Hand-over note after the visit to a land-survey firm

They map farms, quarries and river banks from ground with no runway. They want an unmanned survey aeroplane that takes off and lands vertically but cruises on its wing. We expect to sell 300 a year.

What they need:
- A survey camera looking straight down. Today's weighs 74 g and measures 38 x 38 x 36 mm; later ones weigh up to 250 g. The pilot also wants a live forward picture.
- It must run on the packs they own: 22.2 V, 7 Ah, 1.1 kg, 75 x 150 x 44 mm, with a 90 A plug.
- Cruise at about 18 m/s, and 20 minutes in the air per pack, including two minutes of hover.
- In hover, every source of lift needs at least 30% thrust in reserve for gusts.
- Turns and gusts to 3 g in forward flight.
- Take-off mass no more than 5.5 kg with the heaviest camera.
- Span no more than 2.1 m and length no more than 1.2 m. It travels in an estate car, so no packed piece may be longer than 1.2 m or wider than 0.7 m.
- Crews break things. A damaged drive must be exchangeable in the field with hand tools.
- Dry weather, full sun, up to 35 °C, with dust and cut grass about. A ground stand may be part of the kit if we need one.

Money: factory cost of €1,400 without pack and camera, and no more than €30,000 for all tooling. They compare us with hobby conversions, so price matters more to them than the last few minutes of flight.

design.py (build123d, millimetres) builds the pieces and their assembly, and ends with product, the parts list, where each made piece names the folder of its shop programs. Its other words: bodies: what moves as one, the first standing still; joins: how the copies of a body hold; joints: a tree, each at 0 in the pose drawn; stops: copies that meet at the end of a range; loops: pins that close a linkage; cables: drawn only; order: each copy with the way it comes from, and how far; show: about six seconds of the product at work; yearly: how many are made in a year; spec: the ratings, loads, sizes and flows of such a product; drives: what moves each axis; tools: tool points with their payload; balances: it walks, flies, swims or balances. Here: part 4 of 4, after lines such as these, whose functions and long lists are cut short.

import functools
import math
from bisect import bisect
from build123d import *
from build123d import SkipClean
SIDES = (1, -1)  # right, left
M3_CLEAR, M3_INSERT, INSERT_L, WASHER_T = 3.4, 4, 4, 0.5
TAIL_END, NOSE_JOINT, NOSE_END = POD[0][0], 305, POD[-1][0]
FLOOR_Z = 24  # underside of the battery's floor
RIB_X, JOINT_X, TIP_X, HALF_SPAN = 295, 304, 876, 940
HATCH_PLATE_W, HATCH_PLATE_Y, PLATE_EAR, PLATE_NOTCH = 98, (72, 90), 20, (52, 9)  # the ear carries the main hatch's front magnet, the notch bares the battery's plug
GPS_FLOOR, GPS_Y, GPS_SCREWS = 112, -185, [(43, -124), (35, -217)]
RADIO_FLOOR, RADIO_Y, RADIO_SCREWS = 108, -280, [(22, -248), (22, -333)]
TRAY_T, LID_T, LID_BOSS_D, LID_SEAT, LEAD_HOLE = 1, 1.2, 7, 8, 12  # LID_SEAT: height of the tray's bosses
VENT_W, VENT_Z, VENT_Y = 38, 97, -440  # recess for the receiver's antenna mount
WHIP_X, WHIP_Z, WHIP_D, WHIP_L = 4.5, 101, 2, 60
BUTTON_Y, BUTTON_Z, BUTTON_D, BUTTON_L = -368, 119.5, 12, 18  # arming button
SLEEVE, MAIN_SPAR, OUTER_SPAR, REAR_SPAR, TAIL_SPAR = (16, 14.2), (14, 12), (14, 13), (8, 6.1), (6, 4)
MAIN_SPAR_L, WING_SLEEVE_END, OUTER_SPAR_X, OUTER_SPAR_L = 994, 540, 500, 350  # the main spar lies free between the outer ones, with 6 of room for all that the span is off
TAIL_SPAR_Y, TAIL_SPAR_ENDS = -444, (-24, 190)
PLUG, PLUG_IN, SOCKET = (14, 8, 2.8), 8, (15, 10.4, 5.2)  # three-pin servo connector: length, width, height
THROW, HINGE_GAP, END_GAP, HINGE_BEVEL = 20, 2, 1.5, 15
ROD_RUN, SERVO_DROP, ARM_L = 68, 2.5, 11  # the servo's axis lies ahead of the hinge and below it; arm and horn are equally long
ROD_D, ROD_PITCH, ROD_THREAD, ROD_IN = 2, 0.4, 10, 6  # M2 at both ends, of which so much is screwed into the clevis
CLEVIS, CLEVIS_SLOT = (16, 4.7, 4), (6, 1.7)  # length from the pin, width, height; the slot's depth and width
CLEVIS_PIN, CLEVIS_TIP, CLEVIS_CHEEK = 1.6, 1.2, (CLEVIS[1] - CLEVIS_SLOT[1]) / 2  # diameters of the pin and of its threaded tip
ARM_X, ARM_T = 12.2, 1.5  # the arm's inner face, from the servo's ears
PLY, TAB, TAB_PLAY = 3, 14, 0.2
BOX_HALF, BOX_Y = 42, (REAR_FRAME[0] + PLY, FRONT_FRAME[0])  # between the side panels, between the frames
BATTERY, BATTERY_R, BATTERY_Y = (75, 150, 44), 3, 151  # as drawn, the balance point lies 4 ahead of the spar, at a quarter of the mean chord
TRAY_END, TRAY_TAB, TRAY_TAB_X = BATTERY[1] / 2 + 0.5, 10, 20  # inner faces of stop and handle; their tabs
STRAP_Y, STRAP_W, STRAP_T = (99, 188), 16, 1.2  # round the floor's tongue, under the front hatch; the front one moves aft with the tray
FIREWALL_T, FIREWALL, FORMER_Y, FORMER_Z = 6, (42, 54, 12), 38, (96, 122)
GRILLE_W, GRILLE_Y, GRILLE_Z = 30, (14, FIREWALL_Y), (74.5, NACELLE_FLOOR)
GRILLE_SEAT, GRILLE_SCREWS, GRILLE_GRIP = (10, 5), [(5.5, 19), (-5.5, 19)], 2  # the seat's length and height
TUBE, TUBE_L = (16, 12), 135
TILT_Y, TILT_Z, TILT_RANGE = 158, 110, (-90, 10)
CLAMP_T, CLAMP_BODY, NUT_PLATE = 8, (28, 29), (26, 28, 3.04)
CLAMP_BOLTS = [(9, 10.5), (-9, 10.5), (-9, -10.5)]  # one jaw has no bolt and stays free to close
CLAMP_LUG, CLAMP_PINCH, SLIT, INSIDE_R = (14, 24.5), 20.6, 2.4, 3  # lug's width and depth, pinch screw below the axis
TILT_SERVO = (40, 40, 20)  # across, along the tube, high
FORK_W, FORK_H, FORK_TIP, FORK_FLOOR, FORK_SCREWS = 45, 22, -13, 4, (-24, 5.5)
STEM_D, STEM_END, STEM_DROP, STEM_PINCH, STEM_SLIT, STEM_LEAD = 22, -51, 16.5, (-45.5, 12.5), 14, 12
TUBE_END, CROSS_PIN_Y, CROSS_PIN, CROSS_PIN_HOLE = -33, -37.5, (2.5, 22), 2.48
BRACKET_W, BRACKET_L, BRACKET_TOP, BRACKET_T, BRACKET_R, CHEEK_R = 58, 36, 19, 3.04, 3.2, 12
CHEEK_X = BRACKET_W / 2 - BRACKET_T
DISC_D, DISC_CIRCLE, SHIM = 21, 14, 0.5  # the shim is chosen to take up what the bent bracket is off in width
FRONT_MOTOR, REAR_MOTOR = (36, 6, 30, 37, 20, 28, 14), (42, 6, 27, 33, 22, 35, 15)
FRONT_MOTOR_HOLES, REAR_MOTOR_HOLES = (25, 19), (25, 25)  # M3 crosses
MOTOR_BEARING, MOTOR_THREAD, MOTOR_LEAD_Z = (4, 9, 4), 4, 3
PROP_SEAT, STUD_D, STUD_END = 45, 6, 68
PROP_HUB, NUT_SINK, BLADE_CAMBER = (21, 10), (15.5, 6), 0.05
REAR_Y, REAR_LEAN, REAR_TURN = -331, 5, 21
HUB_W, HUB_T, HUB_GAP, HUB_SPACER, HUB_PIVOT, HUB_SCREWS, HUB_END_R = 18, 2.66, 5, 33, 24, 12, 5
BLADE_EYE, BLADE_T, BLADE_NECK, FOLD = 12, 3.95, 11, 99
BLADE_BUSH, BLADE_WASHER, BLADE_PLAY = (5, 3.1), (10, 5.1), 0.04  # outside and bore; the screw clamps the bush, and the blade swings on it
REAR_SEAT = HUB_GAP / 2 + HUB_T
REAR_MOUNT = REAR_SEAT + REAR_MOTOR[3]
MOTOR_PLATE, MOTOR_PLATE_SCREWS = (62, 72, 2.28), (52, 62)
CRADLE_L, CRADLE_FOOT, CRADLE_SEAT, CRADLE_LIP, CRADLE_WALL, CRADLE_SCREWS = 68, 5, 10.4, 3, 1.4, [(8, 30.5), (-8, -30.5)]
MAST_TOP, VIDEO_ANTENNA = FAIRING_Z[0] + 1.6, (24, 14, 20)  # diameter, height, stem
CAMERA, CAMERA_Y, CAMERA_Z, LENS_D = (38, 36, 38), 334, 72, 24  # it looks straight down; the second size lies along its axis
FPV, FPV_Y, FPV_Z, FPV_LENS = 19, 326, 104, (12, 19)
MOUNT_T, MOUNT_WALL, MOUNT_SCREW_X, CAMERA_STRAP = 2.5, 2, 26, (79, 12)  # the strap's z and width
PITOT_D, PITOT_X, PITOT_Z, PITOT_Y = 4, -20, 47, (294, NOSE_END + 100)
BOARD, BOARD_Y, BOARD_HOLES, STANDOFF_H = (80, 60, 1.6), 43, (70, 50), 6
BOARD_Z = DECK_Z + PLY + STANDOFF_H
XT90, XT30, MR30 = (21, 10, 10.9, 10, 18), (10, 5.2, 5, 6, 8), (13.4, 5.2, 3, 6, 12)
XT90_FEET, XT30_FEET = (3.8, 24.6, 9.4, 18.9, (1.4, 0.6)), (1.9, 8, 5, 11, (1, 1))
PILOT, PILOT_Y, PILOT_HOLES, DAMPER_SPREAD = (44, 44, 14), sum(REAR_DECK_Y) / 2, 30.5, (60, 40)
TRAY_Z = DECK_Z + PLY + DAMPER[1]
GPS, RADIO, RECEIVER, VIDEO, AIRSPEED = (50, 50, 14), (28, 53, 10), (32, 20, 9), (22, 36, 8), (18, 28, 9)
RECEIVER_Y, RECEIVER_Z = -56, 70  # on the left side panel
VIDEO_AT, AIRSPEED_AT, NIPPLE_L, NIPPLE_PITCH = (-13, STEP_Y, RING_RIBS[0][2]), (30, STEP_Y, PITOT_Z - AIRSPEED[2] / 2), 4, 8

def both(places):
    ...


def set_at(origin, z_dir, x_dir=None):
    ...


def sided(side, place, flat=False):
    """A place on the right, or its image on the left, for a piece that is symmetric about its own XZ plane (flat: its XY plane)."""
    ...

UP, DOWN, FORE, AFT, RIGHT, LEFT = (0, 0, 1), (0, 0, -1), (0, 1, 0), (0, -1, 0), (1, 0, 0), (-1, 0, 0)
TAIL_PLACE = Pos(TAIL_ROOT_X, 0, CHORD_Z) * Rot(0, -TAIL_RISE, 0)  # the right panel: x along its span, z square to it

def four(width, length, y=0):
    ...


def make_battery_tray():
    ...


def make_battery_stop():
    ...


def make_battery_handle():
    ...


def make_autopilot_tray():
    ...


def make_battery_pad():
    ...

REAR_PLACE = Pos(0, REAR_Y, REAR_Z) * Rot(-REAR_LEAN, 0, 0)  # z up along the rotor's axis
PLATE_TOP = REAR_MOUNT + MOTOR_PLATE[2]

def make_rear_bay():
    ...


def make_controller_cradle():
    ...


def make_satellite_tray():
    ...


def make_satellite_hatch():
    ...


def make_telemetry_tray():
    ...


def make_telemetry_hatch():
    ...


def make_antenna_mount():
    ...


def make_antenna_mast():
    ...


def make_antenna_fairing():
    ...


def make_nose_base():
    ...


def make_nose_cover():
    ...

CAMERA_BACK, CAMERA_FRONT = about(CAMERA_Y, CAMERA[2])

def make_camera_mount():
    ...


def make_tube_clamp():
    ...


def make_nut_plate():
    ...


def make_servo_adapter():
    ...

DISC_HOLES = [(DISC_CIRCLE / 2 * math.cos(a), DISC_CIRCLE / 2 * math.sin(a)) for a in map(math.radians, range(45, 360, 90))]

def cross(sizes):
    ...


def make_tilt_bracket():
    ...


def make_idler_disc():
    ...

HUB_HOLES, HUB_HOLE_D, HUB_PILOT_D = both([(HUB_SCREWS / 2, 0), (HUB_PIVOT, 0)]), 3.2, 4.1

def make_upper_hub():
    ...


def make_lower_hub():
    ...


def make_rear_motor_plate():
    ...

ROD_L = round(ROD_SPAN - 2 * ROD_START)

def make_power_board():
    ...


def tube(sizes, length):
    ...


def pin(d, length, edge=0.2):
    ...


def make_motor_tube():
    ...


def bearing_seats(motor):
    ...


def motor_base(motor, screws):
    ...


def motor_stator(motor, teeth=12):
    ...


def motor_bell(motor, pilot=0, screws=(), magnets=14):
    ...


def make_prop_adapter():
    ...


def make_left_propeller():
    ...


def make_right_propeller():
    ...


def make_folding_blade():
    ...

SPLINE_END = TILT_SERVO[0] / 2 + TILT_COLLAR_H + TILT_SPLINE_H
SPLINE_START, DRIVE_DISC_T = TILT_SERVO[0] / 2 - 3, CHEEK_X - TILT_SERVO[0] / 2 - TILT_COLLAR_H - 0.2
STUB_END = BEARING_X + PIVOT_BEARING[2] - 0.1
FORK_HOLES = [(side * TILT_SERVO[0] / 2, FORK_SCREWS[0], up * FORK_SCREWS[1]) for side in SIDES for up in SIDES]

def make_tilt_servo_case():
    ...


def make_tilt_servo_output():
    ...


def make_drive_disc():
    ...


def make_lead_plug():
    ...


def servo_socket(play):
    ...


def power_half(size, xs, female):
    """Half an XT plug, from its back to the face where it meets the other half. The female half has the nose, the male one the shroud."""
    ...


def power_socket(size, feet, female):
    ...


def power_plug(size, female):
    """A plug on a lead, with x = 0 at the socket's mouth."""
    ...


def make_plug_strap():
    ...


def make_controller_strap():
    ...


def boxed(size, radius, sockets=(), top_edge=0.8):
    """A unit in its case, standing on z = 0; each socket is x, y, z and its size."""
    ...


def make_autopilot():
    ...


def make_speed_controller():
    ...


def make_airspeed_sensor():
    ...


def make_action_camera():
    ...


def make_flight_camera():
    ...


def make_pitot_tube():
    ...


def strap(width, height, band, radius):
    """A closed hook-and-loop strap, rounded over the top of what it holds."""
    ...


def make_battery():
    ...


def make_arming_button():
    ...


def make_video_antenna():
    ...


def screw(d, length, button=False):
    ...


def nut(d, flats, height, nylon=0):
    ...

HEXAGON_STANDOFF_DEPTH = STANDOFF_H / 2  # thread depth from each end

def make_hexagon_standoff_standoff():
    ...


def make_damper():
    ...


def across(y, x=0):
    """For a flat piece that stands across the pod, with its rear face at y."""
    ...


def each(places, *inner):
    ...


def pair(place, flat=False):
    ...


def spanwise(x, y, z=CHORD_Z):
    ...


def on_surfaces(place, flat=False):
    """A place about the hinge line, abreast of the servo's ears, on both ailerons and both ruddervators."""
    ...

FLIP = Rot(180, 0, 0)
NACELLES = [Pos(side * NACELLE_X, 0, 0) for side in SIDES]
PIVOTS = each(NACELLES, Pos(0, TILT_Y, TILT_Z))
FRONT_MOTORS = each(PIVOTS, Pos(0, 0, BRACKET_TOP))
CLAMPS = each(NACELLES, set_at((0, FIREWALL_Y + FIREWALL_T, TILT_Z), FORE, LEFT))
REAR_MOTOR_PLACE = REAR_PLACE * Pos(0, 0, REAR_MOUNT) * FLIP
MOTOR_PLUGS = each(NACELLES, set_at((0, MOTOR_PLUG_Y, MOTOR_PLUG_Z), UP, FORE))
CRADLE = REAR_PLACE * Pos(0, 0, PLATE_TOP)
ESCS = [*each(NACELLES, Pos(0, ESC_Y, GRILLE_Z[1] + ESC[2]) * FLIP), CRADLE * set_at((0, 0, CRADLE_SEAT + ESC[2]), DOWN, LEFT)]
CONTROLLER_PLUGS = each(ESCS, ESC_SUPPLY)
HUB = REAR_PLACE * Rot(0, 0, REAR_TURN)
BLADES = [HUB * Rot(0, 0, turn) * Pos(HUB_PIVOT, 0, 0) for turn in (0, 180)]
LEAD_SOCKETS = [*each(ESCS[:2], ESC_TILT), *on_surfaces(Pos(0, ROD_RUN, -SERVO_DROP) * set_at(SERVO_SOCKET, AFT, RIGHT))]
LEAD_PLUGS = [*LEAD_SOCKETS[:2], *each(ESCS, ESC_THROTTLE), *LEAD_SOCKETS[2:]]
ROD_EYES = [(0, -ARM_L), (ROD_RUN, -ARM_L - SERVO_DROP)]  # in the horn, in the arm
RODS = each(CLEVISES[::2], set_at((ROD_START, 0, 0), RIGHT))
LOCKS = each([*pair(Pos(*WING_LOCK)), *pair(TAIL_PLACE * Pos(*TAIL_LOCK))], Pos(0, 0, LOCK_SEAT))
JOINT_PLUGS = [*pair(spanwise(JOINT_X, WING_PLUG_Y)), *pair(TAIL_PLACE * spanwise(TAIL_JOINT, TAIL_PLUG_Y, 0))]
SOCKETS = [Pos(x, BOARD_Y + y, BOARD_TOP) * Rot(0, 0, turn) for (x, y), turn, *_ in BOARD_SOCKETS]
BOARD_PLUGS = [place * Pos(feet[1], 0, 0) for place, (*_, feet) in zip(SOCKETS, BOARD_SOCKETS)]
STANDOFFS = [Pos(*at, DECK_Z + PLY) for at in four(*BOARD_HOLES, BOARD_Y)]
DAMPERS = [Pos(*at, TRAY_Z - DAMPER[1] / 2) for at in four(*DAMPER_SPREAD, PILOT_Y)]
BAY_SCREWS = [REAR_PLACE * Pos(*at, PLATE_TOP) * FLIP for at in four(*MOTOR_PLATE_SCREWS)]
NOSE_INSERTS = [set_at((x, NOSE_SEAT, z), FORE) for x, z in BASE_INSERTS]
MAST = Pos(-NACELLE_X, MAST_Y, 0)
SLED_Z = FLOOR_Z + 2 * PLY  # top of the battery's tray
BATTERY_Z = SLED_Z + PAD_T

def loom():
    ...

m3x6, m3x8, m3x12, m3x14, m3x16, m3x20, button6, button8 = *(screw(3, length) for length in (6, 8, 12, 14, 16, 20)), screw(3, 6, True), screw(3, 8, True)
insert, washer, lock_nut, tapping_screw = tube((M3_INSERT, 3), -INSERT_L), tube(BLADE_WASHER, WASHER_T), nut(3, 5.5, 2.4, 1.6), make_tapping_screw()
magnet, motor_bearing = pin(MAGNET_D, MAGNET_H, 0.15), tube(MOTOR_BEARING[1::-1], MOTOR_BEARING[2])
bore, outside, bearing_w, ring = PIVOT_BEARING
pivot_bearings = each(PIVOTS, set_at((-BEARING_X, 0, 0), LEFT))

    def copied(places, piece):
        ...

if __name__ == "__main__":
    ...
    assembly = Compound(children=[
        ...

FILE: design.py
        *copied(each(NACELLES, *(Pos(*at, GRILLE_Z[1] - GRILLE_GRIP) * FLIP for at in GRILLE_SCREWS)), tapping_screw),  # Grille screw
        *copied(CLAMPS, make_tube_clamp()),  # Tube clamp
        *copied(each(CLAMPS, *(Pos(*at, CLAMP_T) for at in CLAMP_BOLTS)), m3x20),  # Clamp bolt
        *copied(each(CLAMPS, set_at((0, CLAMP_BODY[1] / 2, CLAMP_T / 2), FORE)), m3x8),  # Tube screw
        *copied(each(CLAMPS, Pos(0, 0, -FIREWALL_T - NUT_PLATE[2])), make_nut_plate()),  # Nut plate
        *copied(each(CLAMPS, set_at((CLAMP_LUG[0] / 2, -CLAMP_PINCH, CLAMP_T / 2), RIGHT)), m3x14),  # Clamp pinch screw
        *copied(each(PIVOTS, set_at((0, TUBE_END, 0), AFT, RIGHT)), make_motor_tube()),  # Motor tube
        *copied(PIVOTS, make_servo_adapter()),  # Servo adapter
        *copied(each(PIVOTS, set_at((STEM_D / 2, STEM_PINCH[0], -STEM_PINCH[1]), RIGHT)), m3x20),  # Adapter pinch screw
        *copied(each(PIVOTS, set_at((-CROSS_PIN[1] / 2, CROSS_PIN_Y, 0), RIGHT)), pin(*CROSS_PIN, 0.25)),  # Cross pin
        *copied(MOTOR_PLUGS, power_plug(MR30, female=False)),  # Motor plug
        *copied(MOTOR_PLUGS, power_half(MR30, (-MR30[4], 0), female=True)),  # Motor socket
        *copied(each(PIVOTS, set_at((0, CROSS_PIN_Y, 0), AFT, RIGHT)), make_plug_strap()),  # Plug strap
        *copied(each(PIVOTS, *(set_at((x * FORK_W / TILT_SERVO[0], y, z), (x, 0, 0)) for x, y, z in FORK_HOLES)), button6),  # Fork screw
        *copied(PIVOTS, make_tilt_servo_case()),  # Tilt servo
        *copied(each(PIVOTS, set_at((0, 0, 0), RIGHT, FORE)), make_tilt_servo_output()),  # Tilt servo output
        *copied(each(PIVOTS, set_at((0, 0, 0), RIGHT, FORE)), make_drive_disc()),  # Drive disc
        *copied(each(PIVOTS, set_at((CHEEK_X, 0, 0), RIGHT)), m3x6),  # Spline screw
        *copied(each(PIVOTS, set_at((-CHEEK_X, 0, 0), RIGHT, FORE)), make_idler_disc()),  # Idler disc
        *copied(pivot_bearings, tube((ring - 0.1, bore + 0.1), -SHIM)),  # Pivot shim
        *copied(pivot_bearings, tube((ring, bore), bearing_w)),  # Pivot inner ring
        *copied(pivot_bearings, tube((outside, ring + 0.4), bearing_w)),  # Pivot outer ring
        *copied(each(pivot_bearings, Pos(0, 0, bearing_w)), screw(2.5, 6)),  # Pivot screw
        *copied(PIVOTS, make_tilt_bracket()),  # Tilt bracket
        *copied(each(PIVOTS, *(set_at((side * BRACKET_W / 2, *at), (side, 0, 0)) for side in SIDES for at in DISC_HOLES)), button8),  # Disc screw
        *copied(each(FRONT_MOTORS, *(Pos(*at, -BRACKET_T) * FLIP for at in cross(FRONT_MOTOR_HOLES))), button6),  # Front motor screw
        *copied(FRONT_MOTORS, motor_base(FRONT_MOTOR, FRONT_MOTOR_HOLES)),  # Front motor base
        *copied(FRONT_MOTORS, motor_stator(FRONT_MOTOR)),  # Front motor stator
        *copied(each(FRONT_MOTORS, *(Pos(0, 0, z) for z in bearing_seats(FRONT_MOTOR))), motor_bearing),  # Front motor bearing
        *copied(FRONT_MOTORS, motor_bell(FRONT_MOTOR)),  # Front motor bell
        *copied(FRONT_MOTORS, make_prop_adapter()),  # Propeller adapter
        FRONT_MOTORS[0] * Pos(0, 0, PROP_SEAT) * make_right_propeller(),  # Right propeller-1
        FRONT_MOTORS[1] * Pos(0, 0, PROP_SEAT) * make_left_propeller(),  # Left propeller-1
        *copied(each(FRONT_MOTORS, Pos(0, 0, PROP_SEAT + PROP_HUB[1] - NUT_SINK[1])), nut(STUD_D, 10, 5.2, 1.8)),  # Propeller nut

        Pos() * make_rear_bay(),  # Rear bay-1
        *copied(BAY_SCREWS, insert),  # Bay insert
        *copied(each(BAY_SCREWS, Pos(0, 0, MOTOR_PLATE[2])), m3x6),  # Bay screw
        REAR_PLACE * Pos(0, 0, REAR_MOUNT) * make_rear_motor_plate(),  # Rear motor plate-1
        *copied([REAR_PLACE * Pos(*at, PLATE_TOP) for at in cross(REAR_MOTOR_HOLES)], button6),  # Rear motor screw
        CRADLE * make_controller_cradle(),  # Controller cradle-1
        *copied([REAR_PLACE * Pos(*at, REAR_MOUNT) * FLIP for at in CRADLE_SCREWS], tapping_screw),  # Cradle screw
        CRADLE * set_at((0, 0, 0), AFT, RIGHT) * make_controller_strap(),  # Controller strap-1
        REAR_MOTOR_PLACE * motor_base(REAR_MOTOR, REAR_MOTOR_HOLES),  # Rear motor base-1
        REAR_MOTOR_PLACE * motor_stator(REAR_MOTOR),  # Rear motor stator-1
        *copied([REAR_MOTOR_PLACE * Pos(0, 0, z) for z in bearing_seats(REAR_MOTOR)], motor_bearing),  # Rear motor bearing
        HUB * Pos(0, 0, REAR_MOUNT) * FLIP * motor_bell(REAR_MOTOR, pilot=4, screws=HUB_HOLES[:2]),  # Rear motor bell-1
        HUB * Pos(0, 0, REAR_SEAT) * FLIP * make_upper_hub(),  # Upper hub-1
        HUB * Pos(0, 0, -REAR_SEAT) * make_lower_hub(),  # Lower hub-1
        *copied([HUB * Pos(*at, -REAR_SEAT) * FLIP for at in HUB_HOLES[:2]], screw(3, 16, True)),  # Hub screw
        *copied(BLADES, make_folding_blade()),  # Folding blade
        *copied(each(BLADES, Pos(0, 0, -HUB_GAP / 2)), tube(BLADE_BUSH, HUB_GAP)),  # Blade bush
        *copied(each(BLADES, Pos(0, 0, HUB_GAP / 2 - WASHER_T), Pos(0, 0, -HUB_GAP / 2)), washer),  # Blade washer
        *copied(each(BLADES, Pos(0, 0, -REAR_SEAT) * FLIP), m3x16),  # Blade screw
        *copied(each(BLADES, Pos(0, 0, REAR_SEAT)), lock_nut),  # Blade nut

        Pos(0, BATTERY_Y, BATTERY_Z) * make_battery(),  # Battery-1
        Pos(0, BATTERY_Y, SLED_Z) * make_battery_pad(),  # Battery pad-1
        Pos(0, BATTERY_Y, SLED_Z - PLY) * make_battery_tray(),  # Battery tray-1
        Pos(0, 0, SLED_Z) * across(BATTERY_Y - TRAY_END - PLY) * make_battery_stop(),  # Battery stop-1
        Pos(0, 0, SLED_Z) * across(BATTERY_Y + TRAY_END) * make_battery_handle(),  # Battery handle-1
        *copied([set_at((0, y, FLOOR_Z), AFT, RIGHT) for y in STRAP_Y], strap(BATTERY[0], BATTERY_Z + BATTERY[2] - FLOOR_Z, STRAP_W, BATTERY_R)),  # Battery strap
        *copied(STANDOFFS, make_hexagon_standoff_standoff()),  # Standoff
        *copied(each(STANDOFFS, Pos(0, 0, -PLY) * FLIP), button6),  # Standoff screw
        Pos(0, BOARD_Y, BOARD_Z) * make_power_board(),  # Power board-1
        *copied(each(STANDOFFS, Pos(0, 0, STANDOFF_H + BOARD[2])), screw(3, 4, True)),  # Board screw
        SOCKETS[0] * power_socket(XT90, XT90_FEET, female=False),  # Battery socket-1
        BOARD_PLUGS[0] * power_plug(XT90, female=True),  # Battery plug-1
        *copied(SOCKETS[1:], power_socket(XT30, XT30_FEET, female=True)),  # Motor supply socket
        *copied(BOARD_PLUGS[1:], power_plug(XT30, female=False)),  # Motor supply plug
        *copied(ESCS, make_speed_controller()),  # Speed controller
        *copied(CONTROLLER_PLUGS, power_plug(XT30, female=True)),  # Controller plug
        *copied(LEAD_PLUGS, make_lead_plug()),  # Lead plug
        *copied(LEAD_SOCKETS, servo_socket(-0.02)),  # Lead socket
        *copied(DAMPERS, make_damper()),  # Damper
        Pos(0, PILOT_Y, TRAY_Z) * make_autopilot_tray(),  # Autopilot tray-1
        Pos(0, PILOT_Y, TRAY_Z + PLY) * make_autopilot(),  # Autopilot-1
        *copied([Pos(*at, TRAY_Z) * FLIP for at in four(PILOT_HOLES, PILOT_HOLES, PILOT_Y)], button6),  # Autopilot screw
        set_at((-BOX_HALF - PLY, RECEIVER_Y, RECEIVER_Z), LEFT, FORE) * boxed(RECEIVER, 2),  # Control receiver-1
        set_at(VIDEO_AT, UP, FORE) * boxed(VIDEO, 2),  # Video transmitter-1
        set_at(AIRSPEED_AT, UP, FORE) * make_airspeed_sensor(),  # Airspeed sensor-1
        Pos() * make_satellite_tray(),  # Satellite tray-1
        Pos(0, GPS_Y, GPS_FLOOR + TRAY_T) * boxed(GPS, 12, top_edge=3),  # Satellite receiver-1
        Pos() * make_satellite_hatch(),  # Satellite hatch-1
        Pos() * make_telemetry_tray(),  # Telemetry tray-1
        Pos(0, RADIO_Y, RADIO_FLOOR + TRAY_T) * boxed(RADIO, 2),  # Telemetry radio-1
        Pos() * make_telemetry_hatch(),  # Telemetry hatch-1
        *copied([Pos(*at, floor + LID_SEAT + LID_T) for floor, screws in ((GPS_FLOOR, GPS_SCREWS), (RADIO_FLOOR, RADIO_SCREWS)) for at in both(screws)], tapping_screw),  # Hatch screw
        Pos(0, BUTTON_Y, BUTTON_Z) * make_arming_button(),  # Arming button-1
        Pos() * make_antenna_mount(),  # Antenna mount-1
        *copied(pair(set_at((WHIP_X, VENT_Y, WHIP_Z), AFT)), pin(WHIP_D, WHIP_L)),  # Receiver antenna
        MAST * make_antenna_mast(),  # Antenna mast-1
        MAST * Pos(0, 0, MAST_TOP) * make_video_antenna(),  # Video antenna-1
        MAST * make_antenna_fairing(),  # Antenna fairing-1

        Pos() * make_nose_base(),  # Nose base-1
        *copied(NOSE_INSERTS, insert),  # Nose insert
        *copied(each(NOSE_INSERTS[:4], Pos(0, 0, 3)), m3x8),  # Nose screw
        *copied(each(NOSE_INSERTS[4:], Pos(0, 0, 3)), m3x8),  # Camera mount screw
        Pos() * make_nose_cover(),  # Nose cover-1
        Pos() * make_camera_mount(),  # Camera mount-1
        set_at((0, CAMERA_Y, CAMERA_Z), DOWN, RIGHT) * make_action_camera(),  # Action camera-1
        Pos(0, CAMERA_BACK - MOUNT_WALL, CAMERA_STRAP[0]) * strap(CAMERA[0], CAMERA[2] + MOUNT_WALL, CAMERA_STRAP[1], 6),  # Camera strap-1
        set_at((0, FPV_Y, FPV_Z), FORE, RIGHT) * make_flight_camera(),  # Flight camera-1
        *copied(pair(spanwise(FPV / 2 + 2, FPV_Y, FPV_Z)), screw(2, 5)),  # Flight camera screw
        set_at((PITOT_X, PITOT_Y[0], PITOT_Z), FORE, RIGHT) * make_pitot_tube(),  # Pitot tube-1
    ])


# ---------------------------------------------------------------- product

HANDS = ("Right", "Left")
SURFACES = [("right aileron", "Right aileron-1", "Right wing bottom-1"), ("left aileron", "Left aileron-1", "Left wing bottom-1"),
            ("right ruddervator", "Ruddervator-1", "Right tail-1"), ("left ruddervator", "Ruddervator-2", "Left tail-1")]
GREY, LIGHT_GREY, BLACK, BARE = "#444444 plastic", "#a0a0a0 plastic", "black plastic", "aluminium"
ANODISED, MOTOR_BLACK = "#3a3a3a anodised", "black anodised"


def copies(name, count, batch=1):
    """The names of the first so many copies, or of a later batch of as many."""
    return [f"{name}-{(batch - 1) * count + k + 1}" for k in range(count)]


def made(material, finish, *names, **more):
    return {name: {"folder": name.lower().replace(" ", "_"), "material": material, "finish": finish, **more} for name in names}


def standard(size, *names):
    return {name: {"bought": size} for name in names}


def unit(sold_as, material, finish, grams, **more):
    return {"bought": sold_as, "material": material, "finish": finish, "grams": grams, **more}


def carbon(sizes, length):
    return unit(f"carbon-fibre tube {sizes[0]} x {sizes[1]} x {length:g}", "carbon fibre", BLACK, round(1.55e-3 * math.pi / 4 * (sizes[0] ** 2 - sizes[1] ** 2) * length, 1))


def tapped(mouths, way, depth, d=3, pitch=0.5, male=False):
    return [{"male": male, "d": d, "pitch": pitch, "from": list(Vector(at)), "to": list(Vector(at) + Vector(way) * depth)} for at in mouths]


def put(names, way=UP, travel=40):
    return {"put": [names] if isinstance(names, str) else names, "from": [round(v, 4) for v in Vector(way)], "travel": travel}


def put_along(name, *moves):
    return {"put": [name], "path": [[round(v, 4) for v in Vector(move)] for move in moves]}


def group(name, steps_aside, way=UP, travel=60):
    return [{"group": name, "steps": steps_aside}, put(f"@{name}", way, travel)]


def hinge(name, on, place, limits=None, **more):
    """The joint of the body of that name, about the z axis of a place."""
    plane = Plane(place)
    return {"name": name, "type": "hinge", "on": on, "moves": name, "at": list(plane.origin), "axis": list(plane.z_dir), **({"range": list(limits)} if limits else {}), **more}


def glued(piece, *others):
    return [[piece, other, "glue"] for other in others]


FRONT_MOTOR_UNIT, REAR_MOTOR_UNIT = "brushless outrunner motor 2814, 600 rpm/V, 22.2 V 30 A", "brushless outrunner motor 3515, 400 rpm/V, 22.2 V 30 A"
TILT_SERVO_UNIT, SURFACE_SERVO_UNIT = "two-shaft digital servo 40 x 20 x 40, metal gears, 6 V, 2 N m", "wing servo 17 g, metal gears, 6 V, 0.3 N m"
HINGE_UNIT, CLEVIS_UNIT = "pinned nylon hinge point 3 x 30", "nylon clevis M2 with screwed shoulder pin 1.6"

PIECES = {
    **made("foam", GREY, "Upper shell", "Lower shell", "Main hatch", "Front hatch", "Ruddervator",
           *(f"{hand} {piece}" for hand in HANDS for piece in ("wing top", "wing bottom", "wing tip", "aileron", "tail", "tail strip"))),
    **made("plywood", "birch", "Front frame", "Rear frame", "Front bay frame", "Rear bay frame", "Side panel", "Battery floor", "Front deck", "Rear deck", "Autopilot tray", "Hatch plate",
           "Nacelle rib", "Firewall", "Tube former", "Battery tray", "Battery stop", "Battery handle"),
    **made("ASA", GREY, "Right joint rib", "Left joint rib", "Right root plate", "Left root plate", "Tail root plate", "Tail joiner", "Rear bay", "Satellite tray", "Telemetry tray",
           "Grille", "Grille seat", "Cover boss", "Horn", "Nose base", "Camera mount", "Controller cradle"),
    **made("PA12", GREY, "Nose cover", "Satellite hatch"),
    **made("PA12", LIGHT_GREY, "Telemetry hatch"),
    **made("ASA", LIGHT_GREY, "Antenna mount", "Antenna mast", "Antenna fairing"),
    **made("foam", "black rubber", "Battery pad"),
    **made("FR4", BLACK, "Servo cover"),
    **made("aluminium 6061-T6", MOTOR_BLACK, "Rear motor plate"),
    **made("aluminium 6061-T6", ANODISED, "Tube clamp", "Servo adapter", "Idler disc", "Upper hub", "Lower hub"),
    **made("aluminium 5052-H32", ANODISED, "Tilt bracket"),
    **made("aluminium 5052-H32", BARE, "Nut plate"),
    **made("stainless steel 304", "stainless steel", "Pushrod", threads=[*tapped([(0, 0, 0)], UP, ROD_THREAD, ROD_D, ROD_PITCH, male=True), *tapped([(0, 0, ROD_L)], DOWN, ROD_THREAD, ROD_D, ROD_PITCH, male=True)]),
    **made("FR4", "green", "Power board"),
    **standard("ISO4762 M2x5", "Flight camera screw"),
    **standard("ISO4762 M2.5x6", "Pivot screw"),
    **standard("ISO4762 M3x6", "Spline screw", "Bay screw"),
    **standard("ISO4762 M3x8", "Tube screw", "Nose screw", "Camera mount screw"),
    **standard("ISO4762 M3x12", "Lock screw"),
    **standard("ISO4762 M3x14", "Clamp pinch screw"),
    **standard("ISO4762 M3x16", "Blade screw"),
    **standard("ISO4762 M3x20", "Clamp bolt", "Adapter pinch screw"),
    **standard("ISO7380 M3x4", "Board screw"),
    **standard("ISO7380 M3x6", "Fork screw", "Front motor screw", "Rear motor screw", "Autopilot screw"),
    **standard("ISO7380 M3x8", "Disc screw"),
    **standard("ISO7380 M3x16", "Hub screw"),
    **standard("TAPPING 2.2x6.5", "Hatch screw", "Cover screw", "Grille screw", "Cradle screw"),
    **standard("ISO4032 M2", "Rod nut"),
    **standard("ISO10511 M3", "Blade nut"),
    **standard("ISO7040 M6", "Propeller nut"),
    **standard("ISO2338 2.5x22", "Cross pin"),
    **standard("INSERT M3x4", "Lock insert", "Bay insert", "Nose insert"),
    **standard("MAGNET 10x3", "Pod magnet", "Hatch magnet"),
    **standard("BEARING 684", "Pivot inner ring", "Pivot outer ring"),
    "Centre sleeve": carbon(SLEEVE, 2 * JOINT_X),
    "Wing sleeve": carbon(SLEEVE, WING_SLEEVE_END - JOINT_X),
    "Main spar": carbon(MAIN_SPAR, MAIN_SPAR_L),
    "Outer spar": carbon(OUTER_SPAR, OUTER_SPAR_L),
    "Rear spar": carbon(REAR_SPAR, 2 * JOINT_X),
    "Tail spar": carbon(TAIL_SPAR, TAIL_SPAR_ENDS[1] - TAIL_SPAR_ENDS[0]),
    "Motor tube": carbon(TUBE, TUBE_L),
    "Wing pin": unit("carbon-fibre rod 6 x 80", "carbon fibre", BLACK, 3.5),
    "Front motor base": unit(FRONT_MOTOR_UNIT, "aluminium", MOTOR_BLACK, 14, threads=tapped(cross(FRONT_MOTOR_HOLES), UP, MOTOR_THREAD)),
    "Front motor stator": unit(FRONT_MOTOR_UNIT, "steel", "copper", 48),
    "Front motor bearing": unit(FRONT_MOTOR_UNIT, "steel", "steel", 1),
    "Front motor bell": unit(FRONT_MOTOR_UNIT, "steel", MOTOR_BLACK, 39),
    "Propeller adapter": unit(FRONT_MOTOR_UNIT, "aluminium", ANODISED, 7, threads=tapped([(0, 0, STUD_END)], DOWN, STUD_END - PROP_SEAT - 2, STUD_D, 1, male=True)),
    "Rear motor base": unit(REAR_MOTOR_UNIT, "aluminium", MOTOR_BLACK, 22, threads=tapped(cross(REAR_MOTOR_HOLES), UP, MOTOR_THREAD)),
    "Rear motor stator": unit(REAR_MOTOR_UNIT, "steel", "copper", 92),
    "Rear motor bearing": unit(REAR_MOTOR_UNIT, "steel", "steel", 1),
    "Rear motor bell": unit(REAR_MOTOR_UNIT, "steel", MOTOR_BLACK, 64, threads=tapped([(*at, REAR_MOTOR[3]) for at in HUB_HOLES[:2]], DOWN, REAR_MOTOR[3] - REAR_MOTOR[2])),
    "Right propeller": unit("propeller 11 x 6 inch, clockwise", "carbon fibre", "#303030 plastic", 22),
    "Left propeller": unit("propeller 11 x 6 inch, anticlockwise", "carbon fibre", "#303030 plastic", 22),
    "Folding blade": unit("folding propeller blade 15 x 5.5 inch, clockwise", "carbon fibre", "#303030 plastic", 10),
    "Blade bush": unit("ground steel spacer bush 3.1 x 5 x 5", "steel", "steel", 0.5),
    "Blade washer": unit("PTFE washer 5.1 x 10 x 0.5", "PTFE", "white plastic", 0.06),
    "Tilt servo": unit(TILT_SERVO_UNIT, "aluminium", BLACK, 58.5, threads=[*tapped(FORK_HOLES[:2], LEFT, 5), *tapped(FORK_HOLES[2:], RIGHT, 5), *tapped([(-STUB_END, 0, 0)], RIGHT, 7, 2.5, 0.45)]),
    "Tilt servo output": unit(TILT_SERVO_UNIT, "steel", "brass", 1.5, threads=tapped([(0, 0, SPLINE_END)], DOWN, 6)),
    "Drive disc": unit("aluminium servo disc, 25 teeth", "aluminium", ANODISED, 3.5, threads=tapped([(*at, CHEEK_X) for at in DISC_HOLES], DOWN, DRIVE_DISC_T)),
    "Surface servo": unit(SURFACE_SERVO_UNIT, "ABS", BLACK, 16),
    "Surface servo arm": unit(SURFACE_SERVO_UNIT, "PA6", BLACK, 1),
    "Hinge fork": unit(HINGE_UNIT, "PA6", GREY, 0.15),
    "Hinge tongue": unit(HINGE_UNIT, "PA6", GREY, 0.15),
    "Clevis": unit(CLEVIS_UNIT, "PA6", BLACK, 0.2, threads=[*tapped([(CLEVIS[0], 0, 0)], LEFT, CLEVIS[0] - CLEVIS_SLOT[0] - 1, ROD_D, ROD_PITCH), *tapped([(0, 0, -CLEVIS[1] / 2)], UP, CLEVIS_CHEEK, CLEVIS_TIP, 0.25)]),
    "Clevis pin": unit(CLEVIS_UNIT, "steel", "steel", 0.13, threads=tapped([(0, 0, -CLEVIS[1])], UP, CLEVIS_CHEEK, CLEVIS_TIP, 0.25, male=True)),
    "Pivot shim": unit("shim washer 4 x 5.5, from a set 0.2 to 0.8 thick", "stainless steel", "steel", 0.05),
    "Servo socket": unit("three-pin servo socket, keyed, 3 A", "PA6", BLACK, 0.6),
    "Servo plug": unit("three-pin servo plug with flange, keyed, 3 A", "PA6", BLACK, 0.5),
    "Lead plug": unit("three-pin servo plug, keyed, 3 A", "PA6", BLACK, 0.4),
    "Lead socket": unit("three-pin servo socket on an extension lead, keyed, 3 A", "PA6", BLACK, 0.6),
    "Battery": unit("lithium polymer battery 6S 22.2 V 7 Ah 25C, with protection board, thermistor and 100 A fuse", "lithium polymer", "#2a3f73 plastic", 1100),
    "Battery strap": unit("hook-and-loop strap 16 x 300", "fabric", "black fabric", 5),
    "Camera strap": unit("hook-and-loop strap 12 x 250", "fabric", "black fabric", 2.5),
    "Controller strap": unit("hook-and-loop strap 12 x 130", "fabric", "black fabric", 1.3),
    "Plug strap": unit("hook-and-loop strap 6 x 150", "fabric", "black fabric", 0.8),
    "Battery socket": unit("XT90PW-M board socket, 90 A", "PA6", "yellow plastic", 8),
    "Battery plug": unit("XT90-S anti-spark plug, 90 A", "PA6", "yellow plastic", 8),
    "Motor supply socket": unit("XT30PW-F board socket, 30 A", "PA6", "yellow plastic", 1.5),
    "Motor supply plug": unit("XT30U-M plug, 30 A", "PA6", "yellow plastic", 1),
    "Controller plug": unit("XT30U-F plug, 30 A", "PA6", "yellow plastic", 1),
    "Motor socket": unit("MR30 three-pole socket, 30 A", "PA6", "yellow plastic", 1.2),
    "Motor plug": unit("MR30 three-pole plug, 30 A", "PA6", "yellow plastic", 1.2),
    "Speed controller": unit("brushless speed controller 6S 40 A, with heat sink, XT30 and servo socket", "aluminium", MOTOR_BLACK, 36),
    "Standoff": unit("hexagon standoff M3 x 6, female-female, 5.5 across flats, brass", "brass", "brass", 1.06, threads=[*tapped([(0, 0, 0)], UP, HEXAGON_STANDOFF_DEPTH), *tapped([(0, 0, STANDOFF_H)], DOWN, HEXAGON_STANDOFF_DEPTH)]),
    "Standoff screw": unit("nylon button-head screw M3 x 6", "PA6", "white plastic", 0.08, threads=tapped([(0, 0, 0)], DOWN, 6, male=True)),  # over the battery's pouch
    "Damper": unit("hollow damping ball 10 x 8 for 5 mm holes, silicone 30 Shore A, 0.5 N/mm", "silicone", "black rubber", 0.35),
    "Autopilot": unit("flight controller board in its case, with inertial units and barometer, 5 V 2.5 W", "ABS", "#d9741c plastic", 38, threads=tapped(four(PILOT_HOLES, PILOT_HOLES), UP, 4)),
    "Satellite receiver": unit("satellite receiver with compass, 5 V 0.5 W", "ABS", BLACK, 32),
    "Telemetry radio": unit("telemetry radio with internal antenna, 5 V 1 W", "ABS", BLACK, 18),
    "Control receiver": unit("2.4 GHz control receiver, 5 V 0.5 W", "ABS", BLACK, 8),
    "Receiver antenna": unit("2.4 GHz whip antenna 2 x 60", "PA6", BLACK, 0.5),
    "Video transmitter": unit("5.8 GHz video transmitter, 5 V 3 W", "aluminium", MOTOR_BLACK, 12),
    "Video antenna": unit("5.8 GHz pagoda antenna", "ABS", "red plastic", 7),
    "Airspeed sensor": unit("differential-pressure airspeed sensor, 5 V", "ABS", BLACK, 5),
    "Pitot tube": unit("pitot-static tube 4 x 191", "aluminium", BARE, 7),
    "Arming button": unit("arming push button 12 mm with lamp, 5 V", "ABS", BLACK, 3),
    "Action camera": unit("action camera 38 x 38 x 36, fed and triggered by its USB lead, read out by Wi-Fi, 5 V 3 W", "ABS", BLACK, 74),
    "Flight camera": unit("flight camera 19 x 19, 5 V 0.6 W", "ABS", BLACK, 9, threads=[*tapped([(FPV / 2, 0, 0)], LEFT, 4, 2, 0.4), *tapped([(-FPV / 2, 0, 0)], RIGHT, 4, 2, 0.4)]),
}

FOAM_MAGNETS, PLATE_MAGNETS = [*copies("Pod magnet", 2), "Pod magnet-6"], copies("Pod magnet", 5)[2:]
BODIES, JOINTS, LOOPS, DRIVES = {"airframe": []}, [], [], []
JOINS = [
    *glued("Lower shell-1", "Upper shell-1", "Front frame-1", "Rear frame-1", "Front bay frame-1", "Rear bay frame-1", "Battery floor-1", "Centre sleeve-1", "Rear spar-1", "Rear bay-1", "Tail joiner-1",
           "Right joint rib-1", "Left joint rib-1", "Nose base-1", *copies("Nacelle rib", 4)),
    *glued("Upper shell-1", "Front frame-1", "Rear frame-1", "Centre sleeve-1", "Rear spar-1", "Tail joiner-1", "Right joint rib-1", "Left joint rib-1", "Nose base-1", "Hatch plate-1", "Satellite tray-1",
           "Telemetry tray-1", "Arming button-1", "Antenna mount-1", "Antenna mast-1", *FOAM_MAGNETS),
    *glued("Hatch plate-1", "Front frame-1", *PLATE_MAGNETS),
    *glued("Main hatch-1", *copies("Hatch magnet", 3)), *glued("Front hatch-1", *copies("Hatch magnet", 3, 2)),
    *([*names, "magnet"] for names in zip(copies("Pod magnet", 6), copies("Hatch magnet", 6))),
    *glued("Rear bay-1", "Front bay frame-1", "Rear bay frame-1"),
    *glued("Battery tray-1", "Battery stop-1", "Battery handle-1", "Battery pad-1"), *glued("Battery pad-1", "Battery-1"),
    *([damper, plate, "snap"] for damper in copies("Damper", 4) for plate in ("Rear deck-1", "Autopilot tray-1")),
    *glued("Lower shell-1", "Airspeed sensor-1", "Video transmitter-1"), *glued("Side panel-2", "Control receiver-1"),
    *glued("Speed controller-1", "Grille-1", "Lead socket-1"), *glued("Speed controller-2", "Grille-2", "Lead socket-2"),
    *glued("Satellite tray-1", "Satellite receiver-1"), *glued("Telemetry tray-1", "Telemetry radio-1"),
    *glued("Antenna mount-1", *copies("Receiver antenna", 2)), *glued("Antenna mast-1", "Video antenna-1", "Antenna fairing-1"),
    *glued("Nose base-1", "Pitot tube-1"), *glued("Tail joiner-1", *copies("Servo socket", 2, 2)),
    *([insert, "Nose base-1", "press"] for insert in copies("Nose insert", 6)), *([insert, "Rear bay-1", "press"] for insert in copies("Bay insert", 4)),
    *([socket, "Power board-1", "solder"] for socket in ("Battery socket-1", *copies("Motor supply socket", 3))),
    ["Battery plug-1", "Battery socket-1", "press"], *([*names, "press"] for names in zip(copies("Motor supply plug", 3), copies("Motor supply socket", 3))),
    *([*names, "press"] for names in zip(copies("Motor plug", 2), copies("Motor socket", 2))), *([*names, "press"] for names in zip(copies("Controller plug", 3), copies("Speed controller", 3))),

    *([*names, "press"] for names in zip(copies("Lead plug", 9), [*copies("Lead socket", 2), *copies("Speed controller", 3), *copies("Lead socket", 6)[2:]])),
    *([strap_name, held, "tie"] for strap_name in copies("Battery strap", 2) for held in ("Battery-1", "Battery tray-1", "Battery floor-1")),
    ["Camera strap-1", "Action camera-1", "tie"], ["Camera strap-1", "Camera mount-1", "tie"],
    ["Controller strap-1", "Speed controller-3", "tie"], ["Controller strap-1", "Controller cradle-1", "tie"],
]

for k, (hand, pivot) in enumerate(zip(HANDS, PIVOTS), 1):
    tilt, rotor, ribs, walls = f"{hand.lower()} tilt", f"{hand.lower()} rotor", copies("Nacelle rib", 2, k), copies("Firewall", 2, k)
    BODIES[tilt] = [*(f"{name}-{k}" for name in ("Tilt bracket", "Tilt servo output", "Drive disc", "Spline screw", "Idler disc", "Pivot outer ring", "Front motor base", "Front motor stator")),
                    *copies("Disc screw", 8, k), *copies("Front motor screw", 4, k), *copies("Front motor bearing", 2, k)]
    BODIES[rotor] = [f"Front motor bell-{k}", f"Propeller adapter-{k}", f"{hand} propeller-1", f"Propeller nut-{k}"]
    JOINTS += [hinge(tilt, "airframe", pivot * set_at((0, 0, 0), RIGHT), TILT_RANGE), hinge(rotor, tilt, FRONT_MOTORS[k - 1])]
    DRIVES += [{"joint": tilt, "by": [f"Tilt servo-{k}", f"Tilt servo output-{k}"], "rated": 0.7, "peak": 2, "speed": 300},
               {"joint": rotor, "by": [f"Front motor stator-{k}", f"Front motor bell-{k}"], "rated": 0.3, "peak": 0.45, "speed": 60000}]
    JOINS += [
        *glued(f"Side panel-{k}", "Front frame-1", "Rear frame-1", "Battery floor-1", "Front deck-1", "Rear deck-1", "Centre sleeve-1", "Rear spar-1"),
        *(join for rib in ribs for join in glued(rib, "Centre sleeve-1", "Rear spar-1", f"Tube former-{k}", f"Grille seat-{k}", *walls)),
        *glued(walls[0], walls[1], f"Nut plate-{k}"), *([f"Plug strap-{k}", f"{held}-{k}", "tie"] for held in ("Servo adapter", "Motor socket")),
        [f"Tube clamp-{k}", f"Motor tube-{k}", "clamp"], [f"Servo adapter-{k}", f"Motor tube-{k}", "clamp"], [f"Cross pin-{k}", f"Servo adapter-{k}", "press"],
        [f"Pivot outer ring-{k}", f"Idler disc-{k}", "press"],
        *glued(f"{hand} joint rib-1", "Centre sleeve-1", "Rear spar-1", f"Servo socket-{k}"),
        *(join for half in ("top", "bottom") for join in glued(f"{hand} wing {half}-1", f"{hand} wing tip-1", f"{hand} root plate-1", f"Wing sleeve-{k}", f"Outer spar-{k}", f"Wing pin-{k}")),
        *glued(f"{hand} wing top-1", f"{hand} wing bottom-1"),
        # Sleeve, pin and tail spar are bonded into their root plates on a jig that copies the aircraft's side of the joint, so no printed hole sets their pitch
        *glued(f"{hand} root plate-1", f"Wing sleeve-{k}", f"Wing pin-{k}", f"Servo plug-{k}"), *glued(f"Wing sleeve-{k}", f"Outer spar-{k}"),
        *glued(f"{hand} tail-1", f"{hand} tail strip-1", f"Tail root plate-{k}", f"Tail spar-{k}"), *glued(f"Tail root plate-{k}", f"Tail spar-{k}", f"Servo plug-{k + 2}"),
        [f"Lock insert-{k}", f"{hand} joint rib-1", "press"], [f"Lock insert-{k + 2}", "Tail joiner-1", "press"]]

for k, (name, surface, panel) in enumerate(SURFACES, 1):
    arm, link = f"{name} servo", f"{name} rod"
    line, spindle, horn_eye, arm_eye = (on_surfaces(set_at((ARM_X + ARM_T / 2, *at), RIGHT), flat=True)[k - 1] for at in ((0, 0), (ROD_RUN, -SERVO_DROP), *ROD_EYES))
    BODIES |= {name: [surface, f"Horn-{k}", *copies("Hinge tongue", 3, k)], arm: [f"Surface servo arm-{k}"], link: [f"Pushrod-{k}", f"Rod nut-{k}", *copies("Clevis", 2, k), *copies("Clevis pin", 2, k)]}
    JOINTS += [hinge(arm, "airframe", spindle, (-THROW, THROW)), hinge(link, arm, arm_eye), hinge(name, "airframe", line, (-THROW, THROW))]
    LOOPS.append({"between": [link, name], "at": list(horn_eye.position), "axis": list(Plane(horn_eye).z_dir)})
    DRIVES.append({"joint": arm, "by": [f"Surface servo-{k}", f"Surface servo arm-{k}"], "rated": 0.1, "peak": 0.3, "speed": 400})
    JOINS += [[f"Surface servo-{k}", panel, "press"], *glued(panel, f"Lead socket-{k + 2}", *copies("Cover boss", 2, k), *copies("Hinge fork", 3, k)), *glued(surface, f"Horn-{k}", *copies("Hinge tongue", 3, k))]

BODIES["rear rotor"] = ["Rear motor bell-1", "Upper hub-1", "Lower hub-1", *copies("Hub screw", 2), *copies("Blade screw", 2), *copies("Blade nut", 2), *copies("Blade bush", 2), *copies("Blade washer", 4)]
BODIES |= {f"blade {k}": [f"Folding blade-{k}"] for k in (1, 2)}
# The blades fold in flight, or on the raised cradle
JOINTS += [hinge("rear rotor", "airframe", REAR_PLACE), *(hinge(f"blade {k}", "rear rotor", place, (-FOLD, FOLD), holds_by="load", lifted=True) for k, place in enumerate(BLADES, 1))]
DRIVES.append({"joint": "rear rotor", "by": ["Rear motor stator-1", "Rear motor bell-1"], "rated": 0.45, "peak": 0.7, "speed": 45000})  # 23 N under the belly; 14.7 N in hover at full load


def motor_parts(end, k):
    return [f"{end} motor base-{k}", f"{end} motor stator-{k}", *copies(f"{end} motor bearing", 2, k), f"{end} motor bell-{k}"]


def box_steps():
    """The plywood box with its decks, the spars through it, and the nacelle frames on them."""
    board = [put("Power board-1"), put(["Battery socket-1", *copies("Motor supply socket", 3)])]
    front_deck = [put("Front deck-1"), put(copies("Standoff", 4)), put(copies("Standoff screw", 4), DOWN), *group("power board", board), put(copies("Board screw", 4))]
    pilot = [put("Autopilot tray-1"), put("Autopilot-1"), put(copies("Autopilot screw", 4), DOWN)]
    rear_deck = [put("Rear deck-1"), put(copies("Damper", 4)), *group("autopilot", pilot)]
    done = [put("Side panel-2"), put("Battery floor-1", RIGHT, 60), *group("front deck", front_deck, RIGHT), *group("rear deck", rear_deck, RIGHT),
            put("Side panel-1", RIGHT), put("Front frame-1", FORE, 150), put("Rear frame-1", AFT), put("Control receiver-1", LEFT),
            put(["Centre sleeve-1", "Rear spar-1"], RIGHT, 380)]
    for k, out in enumerate((RIGHT, LEFT), 1):
        walls = [put(f"Firewall-{2 * k - 1}"), put(f"Firewall-{2 * k}", FORE), put(f"Nut plate-{k}", AFT)]
        frame = [put(f"Nacelle rib-{2 * k}"), put([f"Tube former-{k}", f"Grille seat-{k}"], RIGHT), put(f"Nacelle rib-{2 * k - 1}", RIGHT), *group(f"firewall {k}", walls, FORE)]
        done += group(f"nacelle frame {k}", frame, out, 80)
    return done


def pod_steps():
    down = -Plane(REAR_PLACE).z_dir
    bay = [put("Rear bay-1"), put(copies("Bay insert", 4), down)]
    joiner = [put("Tail joiner-1"), *(put(f"Servo socket-{k}", Plane(JOINT_PLUGS[k - 1]).z_dir) for k in (3, 4)),
              *(put(f"Lock insert-{k}", Plane(LOCKS[k - 1]).z_dir) for k in (3, 4))]
    mast = [put("Antenna mast-1"), put("Video antenna-1"), put("Antenna fairing-1")]
    done = [put("Lower shell-1"), *group("frame", box_steps(), UP, 120), put(["Front bay frame-1", "Rear bay frame-1"], UP, 80),
            *group("bay", bay, UP, 90), *group("joiner", joiner), put("Upper shell-1", UP, 80)]
    for k, (hand, out) in enumerate(zip(HANDS, (RIGHT, LEFT)), 1):
        done += group(f"joint rib {k}", [put(f"{hand} joint rib-1"), put(f"Servo socket-{k}", out), put(f"Lock insert-{k}")], out)
    return [*done, *group("hatch plate", [put("Hatch plate-1"), put(PLATE_MAGNETS)]), put(FOAM_MAGNETS),
            *(put_along(f"Motor supply plug-{k}", Plane(BOARD_PLUGS[k]).x_dir * (XT30[3] + 0.5), (0, 0, 60)) for k in (1, 2, 3)),
            put_along("Video transmitter-1", (0, 0, 15), (0, -20, 0), (0, 0, 100)), put_along("Airspeed sensor-1", (0, 0, 15), (-10, -20, 0), (0, 0, 100)),
            put(["Satellite tray-1", "Telemetry tray-1", "Arming button-1"]), put(["Satellite receiver-1", "Telemetry radio-1"]), put(["Satellite hatch-1", "Telemetry hatch-1"]), put(copies("Hatch screw", 8)),
            *group("antenna mount", [put("Antenna mount-1"), put(copies("Receiver antenna", 2), AFT)]), *group("mast", mast)]


def nose_steps():
    base = [put("Nose base-1"), put(copies("Nose insert", 6), FORE), put("Pitot tube-1", AFT, 200)]
    mount = [put("Camera mount-1"), put("Flight camera-1"), put("Flight camera screw-1", RIGHT), put("Flight camera screw-2", LEFT)]
    return [*group("nose base", base, FORE), *group("camera mount", mount, FORE), put(copies("Camera mount screw", 2), FORE), put("Action camera-1", FORE),
            {"put": ["Camera strap-1"], "in_place": "tied"}, put("Nose cover-1", FORE, 190), put(copies("Nose screw", 4), FORE, 80)]


def rear_drive_steps():
    up = Plane(REAR_PLACE).z_dir
    motor = [put(motor_parts("Rear", 1)), put("Rear motor plate-1", up), put(copies("Rear motor screw", 4), up), put("Controller cradle-1", up), put(copies("Cradle screw", 2), -up),
             put("Speed controller-3", up), {"put": ["Controller strap-1"], "in_place": "tied"}, put(["Controller plug-3", "Lead plug-5"], Plane(REAR_PLACE).y_dir)]
    hub = [put("Lower hub-1"), put(copies("Blade screw", 2), -up), put(copies("Blade bush", 2), up), put(copies("Blade washer", 4)[1::2], up), put(copies("Folding blade", 2), up),
           put(copies("Blade washer", 4)[::2], up), put("Upper hub-1", up), put(copies("Blade nut", 2), up)]
    return [*group("rear motor", motor, -up, 80), put(copies("Bay screw", 4), -up), *group("rear hub", hub, -up), put(copies("Hub screw", 2), -up)]


def tilt_steps(k):
    idler = [put(f"Idler disc-{k}"), put([f"Pivot inner ring-{k}", f"Pivot outer ring-{k}"], RIGHT)]
    mount = [put([*motor_parts("Front", k), f"Propeller adapter-{k}"]), put(f"Tilt bracket-{k}", DOWN), put(copies("Front motor screw", 4, k), DOWN)]
    # The cross pin is pressed first; the servo's plug then passes over it and through the tube, and is fished out at the open grille
    tilt_unit = [put(f"Servo adapter-{k}"), put(f"Motor tube-{k}", AFT), put(f"Cross pin-{k}", RIGHT), put(f"Adapter pinch screw-{k}", RIGHT), put([f"Tilt servo-{k}", f"Tilt servo output-{k}"], FORE),
                 put(copies("Fork screw", 2, 2 * k - 1), RIGHT), put(copies("Fork screw", 2, 2 * k), LEFT),
                 put(f"Drive disc-{k}", RIGHT), put(f"Pivot shim-{k}", LEFT), *group(f"idler {k}", idler, LEFT), *group(f"motor mount {k}", mount), put([f"Spline screw-{k}", *copies("Disc screw", 4, 2 * k - 1)], RIGHT),
                 put([f"Pivot screw-{k}", *copies("Disc screw", 4, 2 * k)], LEFT)]
    grille = [put(f"Grille-{k}"), put(f"Speed controller-{k}"), put([f"Controller plug-{k}", f"Lead plug-{k + 2}"], AFT), put(f"Lead socket-{k}"), put(f"Lead plug-{k}", FORE)]
    return [put(f"Tube clamp-{k}", FORE), put(copies("Clamp bolt", 3, k), FORE), *group(f"tilt unit {k}", tilt_unit, FORE, 120), put(f"Tube screw-{k}"), put(f"Clamp pinch screw-{k}", LEFT),
            *group(f"grille {k}", grille, DOWN), put(copies("Grille screw", 2, k), DOWN), put(f"Motor socket-{k}", DOWN), {"put": [f"Plug strap-{k}"], "in_place": "tied"}, put(f"Motor plug-{k}", FORE, 10),
            put(f"{HANDS[k - 1]} propeller-1"), put(f"Propeller nut-{k}")]


def panel_steps(k, body, plate):
    """A wing or tail panel: its own first steps, the root plate, the extension, whose socket is drawn in through that plate, then servo, control surface and pushrod."""
    frame = Plane(on_surfaces(Pos())[k - 1])
    out, below = frame.x_dir, -frame.z_dir
    flap = [put(SURFACES[k - 1][1]), put(f"Horn-{k}", below), *(put(list(halves), FORE) for halves in zip(copies("Hinge fork", 3, k), copies("Hinge tongue", 3, k)))]
    along_rod = Plane(RODS[k - 1]).z_dir
    link = [put(f"Pushrod-{k}"), put(f"Rod nut-{k}", -along_rod), put(f"Clevis-{2 * k - 1}", -along_rod), put(f"Clevis-{2 * k}", along_rod)]
    return [*body, put(plate, -out), put(f"Lead socket-{k + 2}", below), put(f"Servo plug-{k}", -out), put(copies("Cover boss", 2, k), below),
            put([f"Surface servo-{k}", f"Surface servo arm-{k}"], below), put_along(f"Lead plug-{k + 5}", (0, -PLUG_IN - 0.4, 0), below * 40), put(f"Servo cover-{k}", below), put(copies("Cover screw", 2, k), below),
            *group(f"flap {k}", flap, AFT), *group(f"link {k}", link, below), put(copies("Clevis pin", 2, k), out, 8)]


def final_steps():
    done = [put("Main spar-1", RIGHT, 830)]
    for k, (hand, out) in enumerate(zip(HANDS, (RIGHT, LEFT)), 1):
        frame = Plane(sided(SIDES[k - 1], TAIL_PLACE))
        spar = group(f"wing spar {k}", [put(f"Wing sleeve-{k}"), put(f"Outer spar-{k}", out, 60)])
        wing = panel_steps(k, [put(f"{hand} wing bottom-1"), *spar, put(f"Wing pin-{k}"), put(f"{hand} wing top-1"), put(f"{hand} wing tip-1", out)], f"{hand} root plate-1")
        tail = panel_steps(k + 2, [put(f"{hand} tail-1"), put(f"Tail spar-{k}", -frame.z_dir), put(f"{hand} tail strip-1", -frame.z_dir)], f"Tail root plate-{k}")
        done += [*group(f"wing {k}", wing, out, 220), put(f"Lock screw-{k}"), *group(f"tail {k}", tail, frame.x_dir), put(f"Lock screw-{k + 2}", frame.z_dir)]
    sled = [put("Battery tray-1"), put(["Battery stop-1", "Battery handle-1"]), put("Battery pad-1"), put("Battery-1", UP, 70)]
    slide = HATCH_PLATE_Y[1] + 1 + TRAY_END + 3 * PLY - BATTERY_Y
    return [*done, {"group": "battery", "steps": sled}, put_along("@battery", (0, 0, PLY + 0.5), (0, slide, 0), (0, 0, 130)), {"put": copies("Battery strap", 2), "in_place": "tied"},
            put_along("Battery plug-1", (0, 20, 0), (0, 0, 60)),
            *group("main hatch", [put("Main hatch-1"), put(copies("Hatch magnet", 3), DOWN)]), *group("front hatch", [put("Front hatch-1"), put(copies("Hatch magnet", 3, 2), DOWN)])]


def flying(turns, tilt=(0, 0), roll=0, pitch=0, rear=None, fold=0):
    surfaces = {f"{name} servo": angle for (name, _, _), angle in zip(SURFACES, (roll, -roll, pitch, pitch))}
    return {"right rotor": -360 * turns, "left rotor": 360 * turns, "rear rotor": -360 * (rear or turns), "blade 1": -fold, "blade 2": fold, "right tilt": tilt[0], "left tilt": tilt[1], **surfaces}


CRUISE = {"tilt": (TILT_RANGE[0],) * 2, "rear": 6 + REAR_TURN / 360}  # the rear hub stops across the airflow, and its blades trail

product = {
    "name": "Tilt-rotor survey aeroplane",
    "yearly": 300,
    "pieces": PIECES,
    "bodies": BODIES,
    "joins": JOINS,
    "joints": JOINTS,
    "loops": LOOPS,
    "stops": [{"joint": f"blade {k}", "at": at, "between": [f"Folding blade-{k}", "Upper hub-1"]} for k in (1, 2) for at in (-FOLD, FOLD)],
    "drives": DRIVES,
    "tools": [{"on": "Camera mount-1", "at": [0, CAMERA_Y, CAMERA_Z], "payload_kg": 0.25}],
    "balances": True,  # it has no landing gear, and the rear rotor is its lowest point: it lifts off from and lands on a raised cradle, which is no part of it
    # Rails: 22.2 V, 90 A peak, from the battery, which has its own fuse and protection, by two 10 AWG leads and the XT90, which is the hard disconnect, through the power board's shunt.
    #   The board makes 5 V, 3 A for the autopilot, the telemetry radio, the video transmitter and the cameras; 6 V, 5 A on two contacts for the tilt servos; and 6 V, 3 A for the surface servos.
    # Each lift motor, 30 A peak: its own 40 A speed controller, fed by two 14 AWG leads with an XT30 at both ends; three 16 AWG phases, with an MR30 at each tilt; plugged throttle lead from the autopilot. No brake or encoder.
    # Two tilt servos, 1.8 A at stall, and four surface servos, 0.6 A: a three-core lead each from the autopilot's outputs, which the 6 V rails feed; plugs at the wing and tail joints.
    #   Every servo's own lead plugs into an extension: under its cover, or behind the nacelle's grille.
    #   All leads to the nacelles are laid in the lower shell before the upper one closes it.
    # Satellite receiver, control receiver, airspeed sensor, telemetry radio and arming button: a lead each to the autopilot. The button takes the signal off all motor outputs.
    # Action camera: supply and trigger by one lead from the autopilot. Flight camera: one lead to the video transmitter; coaxial cables to the three antennas; two hoses from the pitot tube.
    "cables": loom(),
    "order": [*pod_steps(), *nose_steps(), *rear_drive_steps(), *tilt_steps(1), *tilt_steps(2), *final_steps()],
    "show": [{"move": flying(2), "seconds": 1, "steady": True},  # hover
             {"move": flying(4, tilt=(TILT_RANGE[1], -TILT_RANGE[1])), "seconds": 1, "steady": True},  # yaw
             {"move": flying(7, **CRUISE), "seconds": 1.5, "steady": True},  # transition
             {"move": flying(8.5, roll=THROW, pitch=-THROW, fold=90, **CRUISE), "seconds": 0.7, "steady": True},  # cruise
             {"move": flying(10, roll=-THROW, pitch=THROW, fold=90, **CRUISE), "seconds": 0.7, "steady": True},
             {"move": flying(11, **CRUISE), "seconds": 0.4, "steady": True},  # the blades swing out
             {"move": flying(13, rear=9), "seconds": 1.2, "steady": True}],  # back to hover
    "spec": {"size": [2 * HALF_SPAN, PITOT_Y[1] - TAIL_END, 250], "volts": 22.2,
             "grams": 3850},
}
